Hello,

We sell kitchen tools and want to add a hand-held rotary cheese grater, for hard cheese, chocolate and nuts at the table. One hand holds it and, by squeezing, presses the food against a toothed drum. The other hand turns a crank. We expect to sell 200,000 a year.

It has to lie in a drawer compartment of 220 x 110 x 90 mm with the crank turned along the handle. It should weigh no more than 300 g, as people hold it up over a plate. One filling should take a piece of cheese of about 35 x 25 x 20 mm and shred it across its full width.

An easy squeeze of 80 N at the middle of the handle should press the food with at least 30 N. Ordinary users squeeze with up to 100 N, and that must leave no lasting bend. A strong cook may reach 200 N, and the grater must still work afterwards. People push the crank knob with up to 25 N. Squeezing with no food inside must not jam the drum or blunt the teeth.

It will be washed daily in a dishwasher, with salt and fat on it, and nobody will oil it. The drum has to come out for washing without tools, with a pull of no more than 20 N, but nothing may come open while grating. Left-handed users should be able to use the same product at the same loads. All parts that touch food must comply with EC 1935/2004.

Please send us a proposal with your reasons, and tell us plainly where it falls short.

Regards

**Design reasoning**

**What the brief asks of the structure**

The worst case is a 200 N squeeze at mid-handle together with 25 N on the knob. Daily dishwashing without oil rules out plain steel and greased bearings. I use 304 stainless throughout, with hard 301 for the one spring.

**1. Pivot the squeeze lever at the tail**

The lever pivots 165 mm behind the drum axis and the hand pulls 72 mm from the pivot. An 80 N squeeze gives 80 × 72/165 = 35 N on the food.

The alternative is a plier layout, with the pivot about 45 mm behind the drum. The hand then works on a 48 mm arm and gets more than 1:1. But a 30 mm feed stroke moves the hand 30 × 48/45 = 32 mm, and the two levers must cross. With the tail pivot the hand moves 30 × 72/165 = 13 mm.

**2. Carry the drum on its rims, not on an axle**

An axle needs spokes across the drum's ends, where the shreds come out. Instead, a 40 mm collar at each end runs in a support with 0.3 mm radial play. Both ends stay open, with bores of 38.4 and 37.6 mm.

Closed bearing rings would trap the drum, since its 49 mm flanges cannot pass a 40.6 mm bore. So each support is split. An open hook on the frame takes the feed load, and an arch in the hopper's side wall closes the other side. Open the hopper and the drum lifts out with its crank.

**3. Make the frame from one wire**

Two pressed cheeks would need a bridge, a tail pin and a hinge pin. One bent 4.5 mm wire forms the lever's pivot, two handle legs, both hooks and the hopper's hinge pin.

At 200 N the bending moment is 200 × 72 × 93/165 = 8,100 N·mm. Two 4.5 mm wires have a section modulus of 17.9 mm³, so they see about 450 MPa without help from the handle plate. Bright-drawn wire yields at about 500 MPa. With 4 mm wire the figure would be about 645 MPa.

A 0.8 mm plate curled round the legs gives the palm a surface and ties them together.

**4. Stop the lever on the hopper, not on the teeth**

The lever's 13.5 mm neck runs in a 14.5 mm slot in the hopper's rear wall. The slot's closed end stops the press plate 0.8 mm from the teeth. A 200 N squeeze puts about 200 × 72/142 = 100 N on that end. Two horns on the hopper pass most of it to the frame wires, and the hinge takes the rest.

The plate tilts about 10.5° over its 30 mm stroke, so the hopper's front and rear walls each lean 10° outward toward the mouth. The plate has 0.95 mm of room at each side, and its ends narrow by 3 mm a side to find the mouth.

**5. Shape the lever as a channel**

A flat strip 17.5 × 1.2 mm would see over 1,900 MPa under the 8,100 N·mm. With rims turned up, the section is about 7.8 mm deep under the fingers and the stress there falls to about 230 MPa, or 115 MPa at a 100 N squeeze. Where the rims run out at the tail I estimate 440 MPa at 200 N. Soft 304 yields at about 220 MPa and would fold there, so the strip is cold-rolled 304 with a yield of 500 MPa. The hollow side faces the handle, so the fingers pull on a smooth back.

**6. Cut one unbroken band with straight rows**

The shell is 0.4 mm sheet with 112 hooded teeth, 1.2 mm high, each behind a 2.8 mm half-round hole. Teeth are 4.4 mm apart, and neighbouring rows are shifted by half of that. The flanks of neighbours cross 0.7 mm above the shell, so no uncut ridge is left. The cut band is 38.8 mm wide.

The knob turns on a 76 mm radius. At 25 N that gives 1.9 N·m, or about 91 N at the tooth tips.

**7. Latch the hopper with a leaf and a pip**

A 0.5 mm leaf on the hopper has an eye that snaps over a 2 mm pip on the handle plate's nose. The pip's 45° flank lets a pull open it without tools. The leaf is bent 4° further than it sits, so it stays pressed on the nose.

In the normal cutting direction the food drags the hopper shut. Both hooks are alike, so a left-handed user can turn the drum end for end. The drag then pulls the hopper open, and only the catch resists.

**Making the pieces at 200,000 a year**

- Frame: CNC wire bender, with tight bends at 4.5 mm centre-line radius.
- Handle plate: progressive die, with the edges closed on the frame.
- Hopper: blanked, folded on a mandrel and seam welded. Its hinge tab has a relief at each side.
- Catch: blanked from hard strip and bent on a multi-slide across the grain, with 2 mm bend radii.
- Lever: blanked from cold-rolled strip and die formed. The rims run out smoothly into the flat tail.
- Press plate: blanked, arched and trimmed.
- Drum shell: pierced and toothed flat, then bent between the rows and seam welded. This is why the rows are straight.
- Outlet ring and crank arm: the hole is flanged into a seamless collar, whose end is trimmed square for welding.
- Knob: cut from 11 × 0.5 mm tube.
- Knob washer: blanked.
- Knob pin: cold headed.
- Bought: two 2 mm rivets for the catch, plus strip, wire and tube.

Pieces are polished where they show, and passivated. The teeth keep their sheared edges.

**Assembly**

1. Close the handle plate round the frame's legs.
2. Rivet the catch to the hopper, then curl the hopper's tab round the frame's ends.
3. Spot weld the press plate to the lever, then curl the lever's tail round the frame.
4. Butt the outlet ring and crank arm on the shell, on an expanding mandrel, and laser weld all round.
5. Put the pin through knob and washer, and rivet it in the arm.
6. Lay the drum in the hooks, latch the hopper, close the lever and turn the crank as a test.

**Check against the brief**

- Drawer, 220 x 110 x 90 mm: met, at 198 x 96 x 77 mm; to be measured again with the new crank arm.
- Mass, 300 g: estimated at about 260 g; to be weighed.
- Piece of 35 x 25 x 20 mm: it fits, as the hopper is 35 mm long at the teeth and the stroke is 30 mm. Shredding its full width is met only near the middle, and missed at the sides. The cut band is 38.8 mm in a 48.4 mm wide hopper, so a piece lying against a side wall keeps about 5 mm uncut. The hopper and press plate must narrow to the cut band, which still takes 35 mm; how the arches then reach the collars has to be worked out.
- 30 N on the food from 80 N: missed while the crank turns, though the lever gives 35 N at mid-handle. The crank sweeps to 84.5 mm from the drum axis and mid-handle is at 93 mm, so any hand there reaches into the sweep and can be struck. Behind it are 83 mm of frame, where a broad hand gives only about 80 × 39/165 = 19 N. The crank arm must step further out, past the knuckles. It now passes about 17 mm beside the handle and the drawer has 14 mm to spare; whether 31 mm clears a broad hand has to be tried.
- No lasting bend at 100 N: to be tested. The lever's rims see about 115 MPa and the frame's wires 8,100/2/17.9 = 226 MPa, and where the rims run out at the tail I estimate about 220 MPa, all against a yield of 500 MPa.
- Working after 200 N: to be tested. The lever's tail sees 2 × 220 = 440 MPa, under the 500 MPa at which its cold-rolled 304 yields, which also covers the 230 MPa in its rims. Its forming must be tried and its tail tested at 200 N, as the 440 MPa is an estimate. The squeeze alone also brings the frame's wires within about a tenth of their yield. Their stress with 25 N on the knob has to be worked out, counting the handle plate's help; if it reaches the yield, the wire must be thicker.
- 25 N on the knob: to be tested with hard cheese, chocolate and nuts.
- Empty squeeze: to be tested. The gap is 0.8 mm, or 0.5 mm with the drum resting on the arches, less what the hopper gives at 200 N.
- Drum out with 20 N, no tools: no tools are needed, but the force is missed when the catch is dry. I estimate 12 N at a friction of 0.22 and 27 N at 0.5.
- Stays shut while grating: to be tested for the right hand.
- Left-handed use at 25 N: missed. I estimate that the catch opens at 16 to 18 N on the knob. The catch must become a locking one with a release tab, which also cures the dry pull above; hold and release have to be tested.
- Dishwasher and EC 1935/2004: to be tested, with daily washes in salt and fat, and for metals released into food. The drum's collars run dry on the hooks, 304 on 304, and may gall; if a wear test shows it, one of the two needs a harder surface.
- 200,000 a year: the processes suit it; output is to be proved on the tools.

**Weak spots**

- Food outside the 38.8 mm cut band keeps an uncut strip until the hopper is narrowed, and crumbs can stay in front of the press plate.
- The knob runs stainless on stainless without a bush. It is slow and lightly loaded, but wear needs a test.
- The lever folds back until its tail meets the end of the handle plate, about 11 mm from the pivot. Forced further, its tail may yield from about 30 N. This stays open: lever and plate must be reshaped to meet further from the pivot.

**To be done next**

1. Model the changes to crank arm, hopper, catch, lever and handle plate, which are not yet in what follows.
2. Hold back the grater's release until the crank arm, frame, lever and catch are proved and all tests named above are passed; the hopper's width can wait only if the buyer accepts the uncut strip.

design.py (build123d, millimetres) builds the pieces and their assembly, and ends with product, the parts list, where each made piece names the folder of its shop programs. Its other words: bodies: what moves as one, the first standing still; joins: how the copies of a body hold; joints: a tree, each at 0 in the pose drawn; after: joints that move first; holds_by: the pair that keeps a setting, or hand, or load; stops: copies that meet at the end of a range; followers: pushed along until they touch; order: each copy with the way it comes from, and how far; show: about six seconds of the product at work; stands: false if it is held, hung or bolted down; limbs: a latch, tab or flap that bends as part of its piece; yearly: how many are made in a year; spec: the ratings, loads, sizes and flows of such a product; turn: leaves its place by turning.

FILE: design.py
"""Hand-held rotary cheese grater, all stainless, lying hopper down: X along the handle, Y along the drum."""
from math import acos, atan2, cos, degrees, hypot, radians, sin, tan

from build123d import *


# Drum: the shell butts on the collars of ring and crank, which are its journals
DRUM_R, SHELL_R, SHELL_T, SHELL_L, SEAM_GAP = 20, 19.6, 0.4, 41, 0.1
DRUM_PLAY, END_PLAY = 0.3, 0.4  # a side, in the hooks
TOOTH_L, TOOTH_W, TOOTH_H, LAND_SAG = 3.6, 3, 1.2, 0.04  # the hoods have flat sides and stand on flat lands
THROAT_D = 2.8  # a half-round hole ahead of each lip lets the shred in
TOOTH_PITCH, GROUPS, ROW_ANGLE = 4.4, 4, 18  # the rows run straight, as the shell is bent between them, to within 0.1 of round
ROWS = [(0, 5), (-3.5, 8), (-4, 9), (-3.5, 6)]  # first tooth in pitches from the middle, number of teeth
FLANGE_R, DRAW_R, RING_T, RING_RIM = 24.5, 1.2, 0.8, 2.5

# Crank
CRANK_T, CRANK_RIM, CRANK_R, TIP_R = 1.2, 3, 76, 8.5
ARM_FROM, ARM_TO, ARM_ROOT_W, ARM_TIP_W, ARM_LEAN, ARM_BEND_R = 23, 68.5, 24, 13, 4.5, 6
ROOT_BLEND, TIP_BLEND = 20, 2
PANEL_FROM, PANEL_TO, PANEL_ROOT_W, PANEL_TIP_W, PANEL_R, PANEL_DEPTH = 1.5, 44, 17.5, 5.5, 2.4, 0.8
KNOB_D, KNOB_L, CAP_H, SET_HEAD_D, SET_HEAD_H = 11, 32.5, 1.5, 8, 1.5
KNOB_T, KNOB_PLAY, PIN_D, PIN_HOLE, JOURNAL_L = 0.5, 0.3, 5.5, 4.1, 1.5  # the knob is a tube that turns on the pin's cap and on a washer

# Frame and handle plate, from the drum's axis along and square to the handle
WIRE_D, WIRE_BEND_R, BROW_X, BROW_Z, BROW_R, HINGE_X, HINGE_Z = 4.5, 4.5, 25, 11, 22, 28, -3.5
TAIL_X, LEG_Y, LEG_Z, SPREAD_X, KNEE_X, HOOK_Y = -165, 9.5, 6.5, -33, -22.5, 23.5
WIRE_GAP = 0.5  # the wire's ends meet in the hopper's knuckle
HANDLE_T, HANDLE_FROM, HANDLE_TO, WRAP_TO, WRAP = 0.8, -154, -28, -35.5, 250
NOTCH_L, WINDOW_W, WINDOW_FROM, WINDOW_TO, BAR_W = 2.5, 14, -40, -30, 21  # the bar is wide enough to lie on the legs
RIB_X, RIB_L, RIB_W, RIB_H = -95, 93, 2.5, 1.2  # of one width from end to end
KEEPER_W, KEEPER_L, KEEPER_R, KEEPER_BEND = 9, 12.5, 0.8, 75  # the plate's nose, turned down along the catch
PIP_AT, PIP_D, PIP_H = 7.5, 2, 2  # pressed from the keeper, with flanks at 45 degrees

# Hopper; places on a wall count from the drum's axis toward the mouth
HOPPER_T, HOPPER_W, MOUTH_L, DEPTH, TAPER, FOLD_R = 0.8, 50, 48, 52, 10, 0.8
WALL_FROM, SLOT_FROM, SLOT_W, SLOT_R = 17, 29, 14.5, 3
TAB_W, KNUCKLE_R, CURL = 39, 2.35, 290
TAB_FROM, TAB_BEND_R, RELIEF_W, RELIEF_TO = 19, 2, 1, 21
REAR_FROM, APRON_FROM, APRON_W, STOP_X = 19.5, 18, 45, -24.7  # the rear wall runs on as an apron, whose horns stop on the frame and keep the arches off the drum
HORN_W, HORN_ROOT_W, HORN_L, HORN_R = 5.5, 12, 11, 2

# Catch: a leaf whose eye snaps over the keeper's pip, and off again when the hopper is pulled open
CATCH_T, CATCH_W, CATCH_FOOT, CATCH_BEND_R, CATCH_CORNER = 0.5, 12, 28.5, 2, 1.5
EYE_D, EYE_PLAY, LIP_FROM, LIP_L, LIP_LEAN, PRELOAD = 6.8, 0.1, 5, 3.2, 40, 4  # the leaf is bent PRELOAD degrees further than it sits
RIVET_D, RIVET_HOLE, RIVET_AT, RIVET_PITCH, RIVET_HEAD_D, RIVET_HEAD_H = 2, 2.1, 25, 6, 3.5, 1.2

# Lever, from its pivot along and square to the line to the drum's axis when it is shut
LEVER_T, LEVER_EDGE_R = 1.2, 1.2
LEVER_W, CURL_R, TAIL_W, NECK_W = 17.5, 2.3, 10.5, 13.5
BACK = [(19, -9.3, 20), (72, -22.5, 600), (135, -31, 10), (156, -20.8, 6)]  # corners of the inner face: x, z, radius
RIM = [(0, -2.2), (8, -5.1, 12), (22, -6, 20), (72, -15, 500), (132, -26.6, 12), (148, -22.2, 3), (152.5, -20.2, 3), (175, -20.2)]  # and of the rims' edge, which runs out into the flat tail
TAIL_TO, RIM_FROM, RIM_TO, NECK_FROM, NECK_TO, TAIL_TAPER = 3, 11, 123, 129, 152, 0.5
BEAD_FROM, BEAD_TO, BEAD_RUN_OUT, BEAD_Y, BEAD_R, BEAD_DEPTH = 120, 150, 5, 2.3, 1.3, 1
PAD_W, PAD_TO, PAD_R, PAD_FLARE = 18, 170, 4, 30
PLATE_T, PLATE_GAP, PLATE_W, PLATE_ARC, PLATE_LEAD = 0.8, 0.8, 46.5, 88, 3  # the plate narrows toward its leading edges, which find the hopper's mouth

HANDLE_TILT, LEVER_OPEN, CRANK_ANGLE, SEAM_ANGLE = 10, 6.3, 97.5, -79


def polar(radius, angle):
    return Vector(radius, 0).rotate(Axis.Z, angle)


def touch_angle(point, radius, side):
    """Where a line from the point touches a circle about the origin."""
    return degrees(atan2(point.Y, point.X) + side * acos(radius / point.length))


def layer(corners, depth=0):
    """A side view through corners (x, z, radius), moved so deep under itself."""
    points = [Vector(c[0], c[1]) for c in corners]
    downs = [(b - a).normalized().cross(Vector(0, 0, 1)) for a, b in zip(points, points[1:])]
    turns = list(zip(downs[:1] + downs, downs + downs[-1:]))
    with BuildLine() as line:
        FilletPolyline([p + (a + b) * (depth / (1 + a.dot(b))) for p, (a, b) in zip(points, turns)],
                       radius=[c[2] + (depth if a.cross(b).Z > 0 else -depth) for c, (a, b) in zip(corners[1:-1], turns[1:])])
    return line.wire()


def between(line, other):
    """The area between two side views, in the XZ plane."""
    with BuildSketch(Plane.XZ) as area:
        with BuildLine():
            add([line, other])
            Line(line @ 0, other @ 0)
            Line(line @ 1, other @ 1)
        make_face()
    return area.sketch


def above(line, level=25):
    return between(line, Edge.make_line(((line @ 0).X, level), ((line @ 1).X, level)))


HOOK_R = DRUM_R + DRUM_PLAY + WIRE_D / 2
HANDLE_Z = LEG_Z + WIRE_D / 2
RIM_Y = HOOK_Y + WIRE_D / 2 + END_PLAY
RING_L, HUB_L = RIM_Y + RING_RIM - SHELL_L / 2, RIM_Y + CRANK_RIM - SHELL_L / 2
JOURNAL_D, CAP_AT = KNOB_D - 2 * KNOB_T - KNOB_PLAY, KNOB_L + 2 * KNOB_PLAY
PLATE_R = SHELL_R + TOOTH_H + PLATE_GAP
ARM_STEP = (ARM_TO - ARM_FROM) * tan(radians(ARM_LEAN))
REACH = hypot(TAIL_X, LEG_Z)
LEVER_SHUT = HANDLE_TILT - degrees(atan2(LEG_Z, -TAIL_X))
TAIL_SLOPE = -90 - touch_angle(Vector(BACK[0][:2]), CURL_R, -1)
WALL = MOUTH_L / 2 * cos(radians(TAPER)) - DEPTH * sin(radians(TAPER))
WALL_TO = MOUTH_L / 2 * sin(radians(TAPER)) + DEPTH * cos(radians(TAPER))
FRONT_WALL = Rot(0, 90 - TAPER, 0) * Pos(0, 0, WALL)
REAR_WALL = Rot(0, 0, 180) * FRONT_WALL
HINGE = Vector(HINGE_X, HINGE_Z).rotate(Axis.Z, HANDLE_TILT)
TAB_KNEE = Vector(WALL, -TAB_FROM).rotate(Axis.Z, TAPER)
TAB_TOUCH = touch_angle(TAB_KNEE - HINGE, KNUCKLE_R + HOPPER_T, 1)
APRON_KNEE = Vector(HOPPER_T - WALL, -APRON_FROM).rotate(Axis.Z, -TAPER)
STOP = Vector(STOP_X, LEG_Z - WIRE_D / 2).rotate(Axis.Z, HANDLE_TILT)
APRON_SLOPE = degrees(atan2(STOP.Y - APRON_KNEE.Y, STOP.X - APRON_KNEE.X))
KEEPER = Pos(HANDLE_TO, 0, HANDLE_Z - KEEPER_R) * Rot(0, KEEPER_BEND, 0) * Pos(0, 0, KEEPER_R) * Rot(180, 0, 0)
PIP = REAR_WALL.inverse() * Rot(0, -HANDLE_TILT, 0) * KEEPER * Pos(PIP_AT, 0, CATCH_T)
EYE, LIP = PIP * Pos((EYE_D - PIP_D) / 2 - PIP_H - EYE_PLAY, 0), PIP * Pos(-LIP_FROM, 0)
TIP, CREST = (LIP * Rot(0, LIP_LEAN, 0) * Pos(-LIP_L, 0)).position, LIP.position
CATCH_KNEE = Plane.XY.offset(CATCH_T).intersect(Axis(CREST, Plane(PIP).x_dir)).X
CATCH_SIDE = [(TIP.X, TIP.Z), (CREST.X, CREST.Z, CATCH_BEND_R), (CATCH_KNEE, CATCH_T, CATCH_BEND_R), (CATCH_FOOT, CATCH_T)]


def frame_leg():
    """Centre line of one half of the frame, from the middle of the tail to the wire's end."""
    hook = [polar(HOOK_R, a) for a in (touch_angle(Vector(KNEE_X, LEG_Z), HOOK_R, -1), 90, touch_angle(Vector(BROW_X, BROW_Z), HOOK_R, 1))]
    hook = [(p.X, HOOK_Y, p.Y) for p in hook]
    with BuildLine() as leg:
        FilletPolyline((TAIL_X, 0, LEG_Z), (TAIL_X, LEG_Y, LEG_Z), (SPREAD_X, LEG_Y, LEG_Z), (KNEE_X, HOOK_Y, LEG_Z), hook[0], radius=WIRE_BEND_R)
        ThreePointArc(*hook)
        FilletPolyline(hook[2], (BROW_X, HOOK_Y, BROW_Z), (HINGE_X, HOOK_Y, HINGE_Z), (HINGE_X, WIRE_GAP / 2, HINGE_Z), radius=[BROW_R, WIRE_BEND_R])
    return leg.wire()


def make_frame():
    with BuildPart() as frame:
        with BuildSketch(Plane.XZ), Locations((TAIL_X, LEG_Z)):
            Circle(WIRE_D / 2)
        sweep(path=frame_leg())
        mirror(about=Plane.XZ)
    return frame.part


def handle_outline():
    """The flat of the handle plate between its two wrapped edges."""
    with BuildSketch() as outline:
        with Locations((HANDLE_FROM, 0)):
            Rectangle(WRAP_TO - HANDLE_FROM, 2 * LEG_Y, align=(Align.MIN, Align.CENTER))
            RectangleRounded(2 * NOTCH_L, WINDOW_W, HANDLE_T, mode=Mode.SUBTRACT)
        with Locations((WRAP_TO, 0)):
            Rectangle(HANDLE_TO - WRAP_TO, BAR_W, align=(Align.MIN, Align.CENTER))
        with Locations((WINDOW_FROM, 0)):
            RectangleRounded(WINDOW_TO - WINDOW_FROM, WINDOW_W, HANDLE_T, align=(Align.MIN, Align.CENTER), mode=Mode.SUBTRACT)
    return outline.sketch


def keeper_outline():
    with BuildSketch() as keeper:
        Polygon((0, -BAR_W / 2), (KEEPER_L, -KEEPER_W / 2), (KEEPER_L, KEEPER_W / 2), (0, BAR_W / 2), align=None)
        fillet(keeper.vertices().group_by(Axis.X)[-1], CATCH_CORNER)
    return keeper.sketch


def make_handle_plate(wrap=WRAP):
    with BuildPart() as plate:
        with BuildSketch(Plane.XY.offset(HANDLE_Z)):
            add(handle_outline())
        extrude(amount=HANDLE_T)
        for level, mode in ((0, Mode.ADD), (HANDLE_T, Mode.SUBTRACT)):  # rib
            with BuildSketch(Pos(RIB_X, 0, HANDLE_Z + level)):
                SlotOverall(RIB_L + 2 * RIB_H, RIB_W + 2 * RIB_H)
            extrude(amount=-RIB_H, taper=45, mode=mode)
        for side in (1, -1):  # edges round the legs
            with BuildSketch(Plane.XZ.offset(-side * LEG_Y)), Locations((HANDLE_FROM, HANDLE_Z)):
                Rectangle(WRAP_TO - HANDLE_FROM, HANDLE_T, align=Align.MIN)
            revolve(axis=Axis((0, side * LEG_Y, LEG_Z), (-side, 0, 0)), revolution_arc=wrap)
        with BuildSketch(Plane.YZ.offset(HANDLE_TO)), Locations((0, HANDLE_Z)):  # keeper
            Rectangle(BAR_W, HANDLE_T, align=(Align.CENTER, Align.MIN))
        revolve(axis=Axis((HANDLE_TO, 0, HANDLE_Z - KEEPER_R), (0, 1, 0)), revolution_arc=KEEPER_BEND)
        with BuildSketch(KEEPER):
            add(keeper_outline())
        extrude(amount=-HANDLE_T)
        for level, mode in ((0, Mode.ADD), (-HANDLE_T, Mode.SUBTRACT)):  # pip
            with Locations(KEEPER * Pos(PIP_AT, 0, level)):
                Cone(PIP_D / 2 + PIP_H, PIP_D / 2, PIP_H, align=(Align.CENTER, Align.CENTER, Align.MIN), mode=mode)
    return plate.part


def rear_openings():
    """The lever's slot with its rounded lead-in."""
    with BuildSketch() as openings:
        with Locations((SLOT_FROM, 0)):
            RectangleRounded(WALL_TO, SLOT_W, HOPPER_T, align=(Align.MIN, Align.CENTER))
        with Locations((WALL_TO, 0)):
            Rectangle(2 * SLOT_R, SLOT_W + 2 * SLOT_R)
        with Locations((WALL_TO - SLOT_R, 0)), GridLocations(0, SLOT_W + 2 * SLOT_R, 1, 2):
            Circle(SLOT_R, mode=Mode.SUBTRACT)
    return openings.sketch


def front_openings():
    """Room for the hinge tab, with a relief on each side."""
    with BuildSketch() as openings:
        Rectangle(2 * RELIEF_TO, TAB_W + RELIEF_W)
        with GridLocations(0, TAB_W + RELIEF_W, 1, 2):
            SlotCenterToCenter(2 * RELIEF_TO, RELIEF_W)
    return openings.sketch


def apron_notch():
    """The room between the apron's horns, from their tips down."""
    tip, root = APRON_W / 2 - HORN_W, APRON_W / 2 - HORN_ROOT_W
    with BuildSketch() as notch:
        Polygon((-HORN_L, -root), (0, -tip), (0, tip), (-HORN_L, root), align=None)
        fillet(notch.vertices().group_by(Axis.X)[0], HORN_R)
    return notch.sketch


def make_hopper(curl=CURL):
    slant = cos(radians(TAPER))
    with BuildPart() as hopper:
        for inset, mode in ((0, Mode.ADD), (HOPPER_T, Mode.SUBTRACT)):
            front, rear = Vector(WALL - inset, -WALL_FROM).rotate(Axis.Z, TAPER), Vector(inset - WALL, -REAR_FROM).rotate(Axis.Z, -TAPER)
            mouth = MOUTH_L / 2 - inset / slant
            with BuildPart(mode=mode) as chute:
                with BuildSketch(Plane.XZ):
                    Polygon((mouth, -DEPTH), front, (0, -WALL_FROM / slant), (0, -REAR_FROM / slant), rear, (-mouth, -DEPTH), align=None)
                extrude(amount=HOPPER_W / 2 - inset, both=True)
                fillet(chute.edges().filter_by(lambda e: abs(e.tangent_at().Z) > 0.9 and abs(e.center().X) > 1), FOLD_R + HOPPER_T - inset)
        apron = [tuple(rear), (APRON_KNEE.X, APRON_KNEE.Y, TAB_BEND_R + HOPPER_T), tuple(STOP)]
        extrude(between(layer(apron), layer(apron, -HOPPER_T)), APRON_W / 2, both=True)
        Box(MOUTH_L, SEAM_GAP, 2 * DEPTH, align=(Align.MAX, Align.CENTER, Align.CENTER), mode=Mode.SUBTRACT)  # seam
        Cylinder(DRUM_R + DRUM_PLAY, HOPPER_W, rotation=(90, 0, 0), mode=Mode.SUBTRACT)  # arches
        with BuildSketch(REAR_WALL):
            add(rear_openings())
            with Locations((RIVET_AT, 0)), GridLocations(0, RIVET_PITCH, 1, 2):
                Circle(RIVET_HOLE / 2)
        with BuildSketch(FRONT_WALL):
            add(front_openings())
        with BuildSketch(Pos(STOP.X, 0, STOP.Y) * Rot(0, -APRON_SLOPE, 0)):
            add(apron_notch())
        extrude(amount=HOPPER_T, both=True, mode=Mode.SUBTRACT)
        root, touch = Vector(WALL, -RELIEF_TO).rotate(Axis.Z, TAPER), HINGE + polar(KNUCKLE_R + HOPPER_T, TAB_TOUCH)
        tab = [tuple(root), (TAB_KNEE.X, TAB_KNEE.Y, TAB_BEND_R), tuple(touch)]
        extrude(between(layer(tab), layer(tab, -HOPPER_T)), TAB_W / 2, both=True)
        revolve(hopper.faces().filter_by(lambda f: f.center().X > 0).sort_by(Axis.Z)[-1], Axis((HINGE.X, 0, HINGE.Y), (0, -1, 0)), curl)  # knuckle
    return hopper.part


def make_catch():
    with BuildPart() as catch:
        extrude(between(layer(CATCH_SIDE), layer(CATCH_SIDE, CATCH_T)), CATCH_W / 2, both=True)
        fillet(catch.edges().filter_by(lambda e: abs(e.length - CATCH_T) < 0.01), CATCH_CORNER)
        with Locations(EYE):
            Hole(EYE_D / 2, 2 * CATCH_T)
        with Locations((RIVET_AT, 0)), GridLocations(0, RIVET_PITCH, 1, 2):
            Hole(RIVET_HOLE / 2)
    return catch.part


def make_rivet():
    grip = CATCH_T + HOPPER_T
    with BuildPart() as rivet:
        with BuildSketch(Plane.XZ):
            with BuildLine():
                Polyline((RIVET_HEAD_D / 2, 0), (RIVET_D / 2, 0), (RIVET_D / 2, -grip), (RIVET_HEAD_D / 2, -grip))
                TangentArc((0, RIVET_HEAD_H), (RIVET_HEAD_D / 2, 0), tangent=(1, 0))
                TangentArc((0, -grip - RIVET_HEAD_H), (RIVET_HEAD_D / 2, -grip), tangent=(1, 0))
                Line((0, RIVET_HEAD_H), (0, -grip - RIVET_HEAD_H))
            make_face()
        revolve()
    return rivet.part


def lever_line(depth=0):
    """Side view of the lever's inner face, or of a layer so deep under it, from the curl to the pad on the press plate."""
    seat, axis = PLATE_R + PLATE_T, Vector(REACH, 0)
    land = touch_angle(Vector(BACK[-1][:2]) - axis, seat, 1)
    with BuildLine() as line:
        add(layer([tuple(polar(CURL_R, -90 - TAIL_SLOPE)), *BACK, tuple(axis + polar(seat, land))], depth))
        CenterArc(axis, seat + depth, land, PLATE_ARC / 2)
    return line.wire()


def lever_form(depth):
    """All that lies over a layer of the lever: a channel that narrows to a neck with two beads, and opens out flat at the tip."""
    inner, lift = lever_line(), BEAD_R - BEAD_DEPTH
    body, neck = LEVER_T - LEVER_W / 2, LEVER_T - NECK_W / 2
    wall = layer([(-TAIL_TO, body + TAIL_TAPER), (RIM_FROM, body, 20), (RIM_TO, body, 10), (NECK_FROM, neck, 10), (NECK_TO, neck, PAD_R), (PAD_TO + PAD_R, neck - PAD_FLARE)], depth)
    height = lambda x: inner.intersect(Axis((x, 0, 0), (0, 1, 0)))[0].Y
    run = [(x, height(x) + lift) for x in (BEAD_FROM + BEAD_RUN_OUT, BEAD_TO - BEAD_RUN_OUT)]
    ends = [(x, height(x) + BEAD_R + lift) for x in (BEAD_FROM, BEAD_TO)]
    with BuildPart() as form:
        extrude(above(lever_line(depth)), 2 * PAD_FLARE, both=True)
        extrude(between(wall, wall.mirror(Plane.XZ)).rotate(Axis.X, -90), DEPTH, both=True, mode=Mode.INTERSECT)
        fillet(form.edges().filter_by(lambda e: e.center().Z < 0 and abs(e.center().Y) > 1 and abs(e.tangent_at().Z) < 0.9), LEVER_EDGE_R + depth)
        for y in (-BEAD_Y, BEAD_Y):
            with BuildLine(Plane.XZ.offset(y)) as bead:
                FilletPolyline(ends[0], run[0], (BACK[2][0], BACK[2][1] + lift), run[1], ends[1], radius=BACK[2][2] - lift)
            with BuildSketch(Plane(bead.line @ 0, z_dir=bead.line % 0)):
                Circle(BEAD_R + depth)
            sweep(path=bead.line)
    return form.part


def lever_plan():
    tail, rim = TAIL_W / 2, PAD_W / 2
    with BuildSketch() as plan:
        with BuildLine():
            Line((-TAIL_TO, 0), (-TAIL_TO, tail))
            FilletPolyline((-TAIL_TO, tail), (TAIL_TO, tail), (RIM_FROM, rim), (PAD_TO, rim), (PAD_TO, 0), radius=PAD_R)
            mirror(about=Plane.XZ)
        make_face()
    return plan.sketch


def make_lever(curl=CURL):
    with BuildPart() as lever:
        add(lever_form(LEVER_T))
        add(lever_form(0), mode=Mode.SUBTRACT)
        extrude(lever_plan(), DEPTH, both=True, mode=Mode.INTERSECT)
        extrude(above(layer(RIM), DEPTH), PAD_W, both=True, mode=Mode.SUBTRACT)
        split(bisect_by=Plane.YZ.rotated((0, TAIL_SLOPE, 0)))
        revolve(lever.faces().sort_by(Axis.X)[0], Axis.Y, curl)  # curl round the frame's tail
    return lever.part


def plate_plan():
    edge = (PLATE_R + PLATE_T) * sin(radians(PLATE_ARC / 2))
    with BuildSketch() as plan:
        with BuildLine():
            end = SagittaArc((-edge, PLATE_W / 2 - PLATE_LEAD), (edge, PLATE_W / 2 - PLATE_LEAD), PLATE_LEAD)
            Polyline(end @ 1, (edge, 0))
            Polyline(end @ 0, (-edge, 0))
            mirror(about=Plane.XZ)
        make_face()
    return plan.sketch


def make_press_plate():
    with BuildPart() as plate:
        with BuildSketch(Plane.YZ.rotated((0, -PLATE_ARC / 2, 0))), Locations((0, -PLATE_R)):
            Rectangle(2 * PLATE_W, PLATE_T, align=(Align.CENTER, Align.MAX))
        revolve(axis=Axis.Y, revolution_arc=PLATE_ARC)
        extrude(plate_plan(), DEPTH, both=True, mode=Mode.INTERSECT)
    return plate.part


def teeth():
    """Each tooth's angle from the seam and its place along the drum."""
    return [(group * 360 / GROUPS + (row + 1) * ROW_ANGLE, (first + k) * TOOTH_PITCH)
            for group in range(GROUPS) for row, (first, count) in enumerate(ROWS) for k in range(count)]

def hood():
    """A tooth's hood, solid, on its land; it rises along X to its sheared lip, a cutting wedge that leads toward +Y."""
    with BuildPart() as form:
        with BuildSketch():
            Polygon((-SHELL_T, -TOOTH_W / 2), (0, -TOOTH_W / 2), (TOOTH_H, TOOTH_W / 2), (-SHELL_T, TOOTH_W / 2), align=None)
        extrude(amount=TOOTH_L / 2, both=True)
        with BuildSketch(Plane.XZ):
            Polygon((-SHELL_T, -TOOTH_L / 2), (0, -TOOTH_L / 2), (TOOTH_L / 2, 0), (0, TOOTH_L / 2), (-SHELL_T, TOOTH_L / 2), align=None)
        extrude(amount=TOOTH_W, both=True, mode=Mode.INTERSECT)
    return form.part


def throat():
    """The hole ahead of a lip."""
    with BuildSketch() as hole, Locations((0, TOOTH_W / 2)):
        Circle(THROAT_D / 2)
        Rectangle(THROAT_D, THROAT_D, align=(Align.CENTER, Align.MAX), mode=Mode.SUBTRACT)
    return hole.sketch

def make_drum_shell():
    land, places = SHELL_R - LAND_SAG, [Rot(0, 0, -angle) * Pos(0, 0, z) for angle, z in teeth()]
    with BuildPart() as passage:
        add(Pos(land - SHELL_T, 0) * hood())
        extrude(Pos(land, 0) * Rot(0, 90, 0) * throat(), TOOTH_H, both=True)
    with BuildPart() as shell:
        for radius, form, mode in ((SHELL_R, Pos(land, 0) * hood(), Mode.ADD), (SHELL_R - SHELL_T, passage.part, Mode.SUBTRACT)):
            Cylinder(radius, SHELL_L, mode=mode)
            with Locations(places):
                add(form, mode=mode)
        Box(2 * SHELL_R, SEAM_GAP, SHELL_L, align=(Align.MIN, Align.CENTER, Align.CENTER), mode=Mode.SUBTRACT)
    return shell.part


def ring_form(depth):
    """All that lies over a layer of the outlet ring, so deep under its hollow face."""
    with BuildPart() as form:
        with BuildSketch(Plane.XZ) as section:
            with Locations((DRUM_R - depth, RING_T - depth)):
                Rectangle(FLANGE_R - RING_T - DRUM_R + 2 * depth, 2 * RING_L, align=Align.MIN)
            fillet(section.vertices().group_by(Axis.Y)[0], DRAW_R + depth)
        revolve()
    return form.part


def make_outlet_ring():
    with BuildPart() as ring:
        add(ring_form(RING_T))
        add(ring_form(0), mode=Mode.SUBTRACT)
        with BuildPart(mode=Mode.INTERSECT):  # heights of rim and collar
            Cylinder(2 * FLANGE_R, 2 * RING_RIM)
            Cylinder(DRUM_R + DRAW_R, 2 * RING_L)
    return ring.part


def crank_plan():
    taper = (ARM_ROOT_W - ARM_TIP_W) / 2 / (ARM_TO - ARM_FROM)
    near, far = ARM_ROOT_W / 2 + taper * ARM_FROM, ARM_TIP_W / 2 - taper * (CRANK_R - ARM_TO)
    with BuildSketch() as plan:
        Circle(FLANGE_R)
        Polygon((0, -near), (CRANK_R, -far), (CRANK_R, far), (0, near), align=None)
        with Locations((CRANK_R, 0)):
            Circle(TIP_R)
        fillet(plan.vertices().filter_by_position(Axis.X, 0, ARM_FROM), ROOT_BLEND)
        fillet(plan.vertices().filter_by_position(Axis.X, ARM_TO, CRANK_R), TIP_BLEND)
    return plan.sketch


def over_crank(level):
    """All that lies higher than a level over the crank's outer face, which leans away between ring and tip."""
    side = [(-2 * FLANGE_R, 0), (ARM_FROM, 0, ARM_BEND_R), (ARM_TO, -ARM_STEP, ARM_BEND_R), (CRANK_R + 2 * TIP_R, -ARM_STEP)]
    with BuildPart() as over:
        extrude(above(layer(side, -level)), 2 * FLANGE_R, both=True)
    return over.part


def crank_form(depth):
    """All that lies over a layer of the crank arm, so deep under its hollow face."""
    level = CRANK_T - depth
    with BuildPart() as form:
        with BuildSketch():
            add(crank_plan())
            if level:
                offset(amount=-level)
            Circle(DRUM_R - depth, mode=Mode.SUBTRACT)
        extrude(amount=2 * HUB_L, both=True)
        add(over_crank(level), mode=Mode.INTERSECT)
        under = form.faces().filter_by(lambda f: f.normal_at().Z < -0.9)
        fillet([e for e in under.edges() if sum(e in f.edges() for f in under) == 1], DRAW_R + depth)
        with BuildSketch(Location((ARM_FROM, 0, 0), (0, ARM_LEAN, 0)) * Pos(0, 0, level)) as panel:
            Polygon((PANEL_FROM, -PANEL_ROOT_W / 2), (PANEL_TO, -PANEL_TIP_W / 2), (PANEL_TO, PANEL_TIP_W / 2), (PANEL_FROM, PANEL_ROOT_W / 2), align=None)
            fillet(panel.vertices(), PANEL_R)
        extrude(amount=-PANEL_DEPTH, taper=55)
    return form.part


def make_crank_arm():
    with BuildPart() as arm:
        add(crank_form(CRANK_T))
        add(crank_form(0), mode=Mode.SUBTRACT)
        with BuildPart(mode=Mode.SUBTRACT):  # heights of rim and collar
            add(over_crank(CRANK_RIM))
            Cylinder(DRUM_R + DRAW_R, 2 * HUB_L, mode=Mode.SUBTRACT)
        with Locations((CRANK_R, 0)):
            Hole(PIN_HOLE / 2)
    return arm.part


def make_knob():
    with BuildPart() as knob:
        Cylinder(KNOB_D / 2, KNOB_L, align=(Align.CENTER, Align.CENTER, Align.MIN))
        Hole(KNOB_D / 2 - KNOB_T)
    return knob.part


def make_knob_washer():
    with BuildPart() as washer:
        Cylinder(JOURNAL_D / 2, JOURNAL_L, align=(Align.CENTER, Align.CENTER, Align.MIN))
        Hole(PIN_HOLE / 2)
    return washer.part


def make_knob_pin():
    steps = [(SET_HEAD_D, -CRANK_T - SET_HEAD_H, -CRANK_T), (PIN_HOLE, -CRANK_T, JOURNAL_L), (PIN_D, JOURNAL_L, CAP_AT),
             (JOURNAL_D, CAP_AT - JOURNAL_L, CAP_AT), (KNOB_D, CAP_AT, CAP_AT + CAP_H)]
    with BuildPart() as pin:
        for diameter, start, end in steps:
            with BuildSketch(Plane.XY.offset(start)):
                Circle(diameter / 2)
            extrude(amount=end - start)
        rims = pin.edges().filter_by(GeomType.CIRCLE).sort_by(Axis.Z)
        fillet(rims[0], SET_HEAD_H / 3)
        fillet(rims[-1], 2 * CAP_H / 3)
    return pin.part


AXIS = Pos(0, 0, DEPTH)
HANDLE = AXIS * Rot(0, -HANDLE_TILT, 0)
PIVOT, HINGE_AT = (HANDLE * Pos(TAIL_X, 0, LEG_Z)).position, (HANDLE * Pos(HINGE_X, 0, HINGE_Z)).position
LEVER = Pos(PIVOT) * Rot(0, LEVER_OPEN - LEVER_SHUT, 0)
CATCH = AXIS * REAR_WALL
CRANK = AXIS * Rot(0, -CRANK_ANGLE, 0) * Pos(0, RIM_Y + CRANK_RIM, 0) * Rot(90, 0, 0)
PIN = CRANK * Pos(CRANK_R, 0, -ARM_STEP) * Rot(180, 0, 0)

if __name__ == "__main__":
    assembly = Compound(children=[
        HANDLE * make_frame(),  # Frame-1
        HANDLE * make_handle_plate(),  # Handle plate-1
        AXIS * make_hopper(),  # Hopper-1
        CATCH * make_catch(),  # Catch-1
        *[CATCH * Pos(RIVET_AT, side * RIVET_PITCH / 2, CATCH_T) * make_rivet() for side in (-1, 1)],  # Rivet
        LEVER * make_lever(),  # Lever-1
        LEVER * Pos(REACH, 0, 0) * Rot(0, LEVER_SHUT, 0) * make_press_plate(),  # Press plate-1
        AXIS * Rot(0, -SEAM_ANGLE, 0) * Rot(-90, 0, 0) * make_drum_shell(),  # Drum shell-1
        AXIS * Pos(0, -RIM_Y - RING_RIM, 0) * Rot(-90, 0, 0) * make_outlet_ring(),  # Outlet ring-1
        CRANK * make_crank_arm(),  # Crank arm-1
        PIN * Pos(0, 0, KNOB_PLAY) * make_knob(),  # Knob-1
        PIN * make_knob_washer(),  # Knob washer-1
        PIN * make_knob_pin(),  # Knob pin-1
    ])


def made(name, material="stainless steel 304", **more):
    return {name: {"folder": name.lower().replace(" ", "_"), "material": material, "finish": "polished stainless steel", **more}}


FAR, NEAR = [0, 1, 0], [0, -1, 0]
LEVER_BACK, HOPPER_OPEN, CATCH_BACK = 298.5, 239, 6
product = {
    "name": "Rotary cheese grater",
    "yearly": 200000,
    "pieces": {
        **made("Frame"),  # bright-drawn wire, which yields at about 500 MPa
        **made("Handle plate", set=True), **made("Hopper", set=True), **made("Catch", "stainless spring steel 301"),
        **made("Lever", set=True),  # cold-rolled strip, which yields at about 500 MPa
        **made("Press plate"), **made("Drum shell"), **made("Outlet ring"), **made("Crank arm"),
        **made("Knob"), **made("Knob washer"), **made("Knob pin", set=True),
        "Rivet": {"bought": "RIVET 2x1.3", "material": "stainless steel 304", "finish": "stainless steel"},
    },
    "bodies": {
        "frame": ["Frame-1", "Handle plate-1"],
        "hopper": ["Hopper-1", "Catch-1", "Rivet-1", "Rivet-2"],
        "lever": ["Lever-1", "Press plate-1"],
        "drum": ["Drum shell-1", "Outlet ring-1", "Crank arm-1", "Knob washer-1", "Knob pin-1"],
        "knob": ["Knob-1"],
    },
    "joins": [
        ["Handle plate-1", "Frame-1", "crimp"],
        ["Press plate-1", "Lever-1", "weld"],  # spot welds
        ["Drum shell-1", "Outlet ring-1", "weld"],  # laser butt weld all round, on an expanding mandrel
        ["Drum shell-1", "Crank arm-1", "weld"],  # likewise
        ["Knob pin-1", "Crank arm-1", "stake"],
    ],
    "joints": [
        # The teeth cut in the positive turn. With the hopper open the drum also lifts out of the hooks
        {"name": "crank", "type": "hinge", "on": "frame", "moves": "drum", "at": AXIS.position, "axis": FAR, "holds_by": "hand"},
        {"name": "knob", "type": "hinge", "on": "drum", "moves": "knob", "at": PIN.position, "axis": FAR},
        {"name": "lever", "type": "hinge", "on": "frame", "moves": "lever", "at": PIVOT, "axis": FAR, "range": [-LEVER_OPEN, LEVER_BACK], "holds_by": "hand"},
        {"name": "hopper", "type": "hinge", "on": "frame", "moves": "hopper", "at": HINGE_AT, "axis": NEAR, "range": [0, HOPPER_OPEN],
         "after": {"lever": 90}, "holds_by": ["catch", "Handle plate-1"]},
    ],
    "limbs": [{"name": "catch", "of": "Catch-1", "box": [[-CATCH_W, -CATCH_W, -CATCH_W], [CATCH_KNEE, CATCH_W, 2 * CATCH_W]],
               "at": (CATCH * Pos(CATCH_KNEE, 0, CATCH_T / 2)).position, "axis": NEAR, "range": [0, CATCH_BACK]}],
    "followers": [{"joint": "catch", "between": ["catch", "Handle plate-1"], "toward": -1}],
    "stops": [
        {"joint": "lever", "at": -LEVER_OPEN, "between": ["Lever-1", "Hopper-1"]},
        {"joint": "lever", "at": LEVER_BACK, "between": ["Lever-1", "Handle plate-1"]},
        {"joint": "hopper", "at": 0, "between": ["Hopper-1", "Frame-1"]},
        {"joint": "hopper", "at": HOPPER_OPEN, "between": ["Hopper-1", "Frame-1"]},
    ],
    "order": [
        {"put": ["Frame-1"]},
        {"put": ["Handle plate-1"], "from": Plane(HANDLE).z_dir, "travel": 30},
        {"group": "drum", "steps": [
            {"put": ["Drum shell-1"]},
            {"put": ["Outlet ring-1"], "from": NEAR, "travel": 20},
            {"put": ["Crank arm-1"], "from": FAR, "travel": 20},
            {"group": "knob", "steps": [{"put": ["Knob-1"]}, {"put": ["Knob pin-1"], "from": FAR, "travel": 45}, {"put": ["Knob washer-1"], "from": NEAR, "travel": 15}]},
            {"put": ["@knob"], "from": FAR, "travel": 20}]},
        {"put": ["@drum"], "from": [0, 0, -1], "travel": 110},
        {"group": "hopper", "steps": [
            {"put": ["Hopper-1"]},
            {"put": ["Catch-1"], "from": Plane(CATCH).z_dir, "travel": 20},
            {"put": ["Rivet-1", "Rivet-2"], "from": Plane(CATCH).z_dir, "travel": 20}]},
        {"put": ["@hopper"], "turn": {"at": HINGE_AT, "axis": NEAR, "angle": 45}, "path": [[1, 0, 9], [60, 0, 0]]},
        {"group": "lever", "steps": [{"put": ["Lever-1"]}, {"put": ["Press plate-1"], "from": [0, 0, 1], "travel": 20}]},
        {"put": ["@lever"], "from": [0, 0, -1], "travel": 40},
    ],
    "show": [
        {"move": {"lever": 35}, "seconds": 1},
        {"move": {"lever": 2}, "seconds": 1},
        {"move": {"crank": 1080, "knob": -1080, "lever": -LEVER_OPEN}, "seconds": 4, "steady": True},
    ],
    "stands": False,  # it is held in the hand
    "spec": {
        "size": [205, 100, None],
        "loads": [
            {"on": "Lever-1", "newtons": 200, "way": [0, 0, 1], "at": (LEVER * Pos(BACK[1][0], 0, BACK[1][1])).position},  # the hardest squeeze
            {"joint": "crank", "newton_metres": 1.9},  # 25 N on the knob
        ],
    },
}
